Data-room operators leave units empty in their 19-inch racks. Hot exhaust air returns to the cold aisle through the gaps, and hands and dirt get in. They need a 2U rack filler panel that closes two units until equipment takes the space.

One installer fits and removes it from the front, with hand tools at most, while the rack runs, without moving neighbours. Rails have square holes with cage nuts or tapped holes. Some are drilled only at the outer holes of each unit, others only at the middle one. The threads are #12-24, 10-32 or M6, and the panel must suit them all. It comes with whatever fixes it to #12-24 rails.

It is stored and used indoors and handled bare-handed. It must be white, must not rust and must not cut hands.

| Item | Target or limit |
|---|---|
| Yearly volume | 20,000 |
| Works cost with fixings | €2.50 at most |
| Rack standard | EIA-310 / IEC 60297-3-100 |
| Width | 482.6 ± 0.5 mm |
| Height, finished | 88.1 mm at most; two units are 88.9 mm |
| Rail hole columns | 465.1 mm apart; 464.3 to 465.8 mm in practice |
| Rail hole rows from panel middle | ±6.35, ±22.225, ±38.1 mm |
| Clear width between rails | 450 mm |
| Area left open in 450 × 88.9 mm, one seam included | 2% at most |
| Mass without fixings | 0.6 kg at most |
| 30 N palm push at the middle | No permanent set; bow 15 mm at most |
| Any metal panel to bonded rail | 0.1 Ω at most |

The designer's answer:

**What the rack fixes and what a hand does to it**

1. **The rack sets the outline.** Width is 482.6 mm and finished height at most 88.1 mm. Each end overlaps its rail by (482.6 − 450) / 2 = 16.3 mm. All fixing has to happen in that strip.

2. **The palm push is the governing load.** The panel weighs only about 5 N, but a 30 N push at the middle bends it across the rack. I take the worst case, ends free to turn at the screw columns 465.1 mm apart. The moment is 30 × 465.1 / 4 = 3,490 N·mm.

**Closing the gap with one plain plate**

3. **A flat, solid plate, screwed on.** I weigh two alternatives.
   - A moulded panel that snaps into the rails needs no screws, but its clips suit square holes only. Tapped rails would need a second version.
   - A 1.0 mm steel panel with 10 mm flanges folded back along its long edges would weigh about 0.40 kg. It saves some 0.09 kg of steel, but needs notched ends and a second press operation. I expect that to cost more than the steel saved.

4. **No gasket.** The plate lies flat on both rails, and between them only the seam to the next panel stays open. Even at the smallest height that seam is 1.08 mm, or 1.2% of the opening. A sealing strip would add cost for a target that a panel centred in height already meets.

**Thick enough for a push, light enough for the limit**

5. **DC01 cold-rolled steel, 1.5 mm.** The section modulus is 87.8 × 1.5² / 6 = 32.9 mm³, so the push gives 3,490 / 32.9 = 106 MPa. The lowest yield for DC01 is 140 MPa.
   - If the screws hold the ends rigid, the end moment is half as large. Even if all of it reached the weakest section, through six openings with 45.2 mm of metal left, the stress would be 103 MPa.
   - At 1.2 mm the free-ended case gives 166 MPa, and the panel could stay bent.
   - At 2.0 mm the plate weighs 0.65 kg, over the limit.

6. **Steel rather than aluminium.** The 1.5 mm steel plate bows 30 × 465.1³ / (48 × 210,000 × 24.7) = 12.1 mm with free ends. Aluminium is a third as stiff and would bow 15.3 mm at 2.0 mm thick, so it needs the next gauge, 2.5 mm. That is 0.28 kg at roughly three times the price per kilogram, which is dearer than 0.49 kg of steel.

**Six openings an end, for rails that differ**

7. **An opening over every rail hole.** Each end has openings at all six rows. Whether a rail has only the outer holes or only the middle ones, four screws can go in.

8. **Eight oblong holes, 10.2 × 7.1 mm.** They lie over the outer holes of each unit. The coat narrows them to about 10.08 × 6.98 mm. An M6 screw then has 2.04 mm of play each way along the panel, where rail scatter needs 0.4 mm. The rest lets the installer line up the panel's ends with its neighbours. Vertical play is 0.49 mm each way.

9. **Four slots, open at the panel's ends.** They lie over the middle holes, 7.1 mm wide and 15 mm deep with a round inner end. Because they are open, the punch that cuts the panel's ends also cuts the slots, which saves four piercing punches. They stop 1.3 mm short of the rail's inner edge when the panel is centred.

**Height left for paint**

10. **Bare height is 87.8 mm.** Slit coil varies by 0.1 mm, and powder adds up to 0.08 mm on each edge. The tallest finished panel is 87.9 + 0.16 = 88.06 mm, just inside the standard.

**One stroke a panel**

11. **A pierce-and-part die fed with slit coil.** The coil's width is the panel's height, so the long edges need no cutting in the press. Each stroke pierces four holes in the tail of one panel and four in the head of the next, and parts them by removing a 6 mm slug.
    - At an estimated 60 strokes a minute, a year's panels take about 5.6 hours.
    - A laser would trace about 1.5 m of edge on each panel. At some 20 s apiece that is about 110 hours a year.
    - The cut is about 510 mm long, so the force is 510 × 1.5 × 330 = 252 kN, within a 40 t press.

12. **What the die asks of the shape.**
    - All holes share one punch size.
    - The narrowest web, from an outer hole to the long edge, is 2.25 mm, or 1.5 thicknesses. The web from a hole to the panel's end is 3.65 mm.
    - The slot mouths have a 0.8 mm radius, so the parting die has no sharp corners there to chip. The panel's corners have the same radius, to spare hands.

13. **White epoxy-polyester powder over iron phosphate, about 60 µm.** Pre-painted coil would skip this step but leave every punched edge bare to rust. A flat plate has no pockets to trap rinse water, and it hangs by a mounting hole.

**Bonding through the paint**

14. **Toothed screw heads make the earth connection.** The coat insulates the plate. Masking a bare patch would add a hand operation and leave steel open to rust. Teeth under the heads cut through the coat instead, and the threads carry the bond into the tapped rail or the cage nut.

**Bought parts**

- Four plated steel screws, #12-24 × 12.7 mm, pan head with teeth underneath, bagged loose with each panel. Through a coated plate of about 1.6 mm, 11.1 mm is left for the rail or cage nut.
- Cage nuts belong to the rack.

**Making order**

1. Slit the coil to 87.8 ± 0.1 mm, deburr its edges and level it.
2. Pierce and part, with the burr to the rear.
3. Brush the two cut ends to a burr under 0.1 mm.
4. Check height, opening positions and flatness.
5. Degrease, rinse, phosphate, rinse and dry.
6. Powder coat and bake.
7. Bag with four screws.

**Fitting at the rack**

1. Clip in cage nuts if the rails have square holes.
2. Hold the panel against the rails and start four screws, in the corner holes or in the slots.
3. Centre and level it between its neighbours. With 10-32 screws it has enough play, 1.07 mm each way, to touch one.
4. Tighten to about 3 N·m, an estimate to be confirmed with the bond test.

**Check against the brief**

| Target | Verdict |
|---|---|
| 20,000 a year | Met: about 5.6 press hours at the estimated rate |
| Cost €2.50 | Not costed, so not shown: steel, press work, brushing, coating, screws, bagging and the die's share must be priced before release. Served by plain steel, slit coil, one die, no folds and no masking |
| Width 482.6 ± 0.5 mm | Met: 482.7 mm coated |
| Height 88.1 mm | Met: 87.82 to 88.06 mm |
| Rail rows, columns and scatter | Met: M6 has 2.04 mm of play along the panel, 0.4 mm needed |
| Outer-only or middle-only rails | Met: four screws either way |
| #12-24, 10-32 and M6 | Met: openings are 6.98 mm high when coated |
| Open area 2% | Met on tapped rails: about 1.4% when centred in height, 1.9% with 10-32 screws at the end of their vertical play. Cage nuts float, so there it holds only if the installer centres the panel |
| Mass 0.6 kg | Met: 0.50 kg coated |
| 30 N, no set | Met: 106 MPa against 140 MPa |
| Bow 15 mm | Met: 12.1 mm with free ends |
| Bond 0.1 Ω | To be tested on first panels; 10-32 and M6 screws, which are not supplied, need toothed heads too |
| White, no rust, no cut hands | White: met; rust and edges to be tested |
| Front fitting and removal | Met: four screws, then straight forward |

**Trade-offs I accept**

- A hard lean leaves a bow. With free ends, yield can begin at about 40 N.
- The long openings can let air past if the panel is fitted off centre. In the worst case, 10-32 screws in the slots alone, it can sit 4.1 mm to one side on the widest-spaced tapped rails. The opening tips then show by up to 2.8 mm, about 60 mm² in all. This is included in the 1.4%.
- The screws are not captive and can be dropped during removal.
- Brushing the cut ends is a separate step, because the panel is too long to tumble.

design.py (build123d, millimetres) builds the pieces and their assembly, and ends with product, the parts list, where each made piece names the folder of its shop programs. Its other words: bodies: what moves as one, the first standing still; order: each copy with the way it comes from, and how far; stands: false if it is held, hung or bolted down; mounted: what a wall, door or bench holds; part_of: the larger machine; yearly: how many are made in a year; spec: the ratings, loads, sizes and flows of such a product; tools: tool points with their payload.

FILE: design.py
"""2U flat filler panel for a 19-inch rack: one stamped steel plate, powder coated white."""
from build123d import *


# Rack face, EIA-310
UNITS = 2
UNIT = 44.45
WIDTH = 482.6
SEAM = 0.8                  # least gap to the neighbouring panel
COLUMN_PITCH = 465.1        # between the hole columns of the two rails
HOLE_PITCH = 31.75          # between the outer rail holes of one unit

# Plate
MATERIAL = "steel DC01"
THICKNESS = 1.5             # 1.6 with its coat
COAT = 0.06                 # powder on each face
FACE_HEIGHT = UNITS * UNIT - SEAM   # the most that the standard allows
ALLOWANCE = 0.3             # for two coats of up to 0.08 and the slit coil's scatter of 0.1
HEIGHT = FACE_HEIGHT - ALLOWANCE
CORNER_RADIUS = 0.8

# Openings for the #12-24, 10-32 or M6 screws that the installer drives into the rails
OPENING_WIDTH = 7.1
HOLE_LENGTH = 10.2          # takes up the scatter of the rails' spacing
SLOT_DEPTH = 15             # from the panel's end


def make_panel():
    """The plate lies flat about its middle, with its rear face on z = 0."""
    with BuildPart() as panel:
        with BuildSketch() as face:
            Rectangle(WIDTH, HEIGHT)
            # an open slot in each end, over the middle rail hole of each unit
            with GridLocations(WIDTH, UNIT, 2, UNITS):
                SlotOverall(2 * SLOT_DEPTH, OPENING_WIDTH, mode=Mode.SUBTRACT)
            # the panel's corners and the mouths of the slots
            ends = face.vertices().group_by(Axis.X)
            fillet(ends[0] + ends[-1], CORNER_RADIUS)
            # oblong holes over the outer rail holes of each unit
            with GridLocations(COLUMN_PITCH, UNIT, 2, UNITS), GridLocations(0, HOLE_PITCH, 1, 2):
                SlotOverall(HOLE_LENGTH, OPENING_WIDTH, mode=Mode.SUBTRACT)
        extrude(amount=THICKNESS)
    return panel.part


if __name__ == "__main__":
    panel = make_panel()
    assembly = Compound(children=[
        Location((0, 0, HEIGHT / 2), (90, 0, 0)) * panel,  # Panel-1
    ])

product = {
    "name": "2U flat rack filler panel",
    "yearly": 20000,
    # the paint is a baked epoxy-polyester powder over iron phosphate
    "pieces": {"Panel": {"folder": "panel", "material": MATERIAL, "finish": "white paint"}},
    "bodies": {"panel": ["Panel-1"]},
    "order": [{"put": ["Panel-1"]}],
    "stands": False,
    # four #12-24 x 12.7 screws, bagged loose with the panel, clamp it to the rails; teeth under their
    # heads cut through the coat and bond the steel to the rack; the installer fits them
    "mounted": ["Panel-1"],
    "part_of": "19-inch rack",
    "spec": {
        "size": [WIDTH, THICKNESS, FACE_HEIGHT],    # bare thickness, greatest coated height
        "grams": 500,
        "mates": [["Panel-1", f"rack 19 {UNITS}U"]],
        # no handle or latch: the rail screws, which are not captive, are undone first
        "swap": {"pull": [0, -1, 0], "grip": "Panel-1", "tools": True},
        # a casual push on the middle of the face; the panel has no load rating
        "loads": [{"on": "Panel-1", "newtons": 30, "way": [0, 1, 0], "at": [0, -THICKNESS, HEIGHT / 2]}],
    },
}
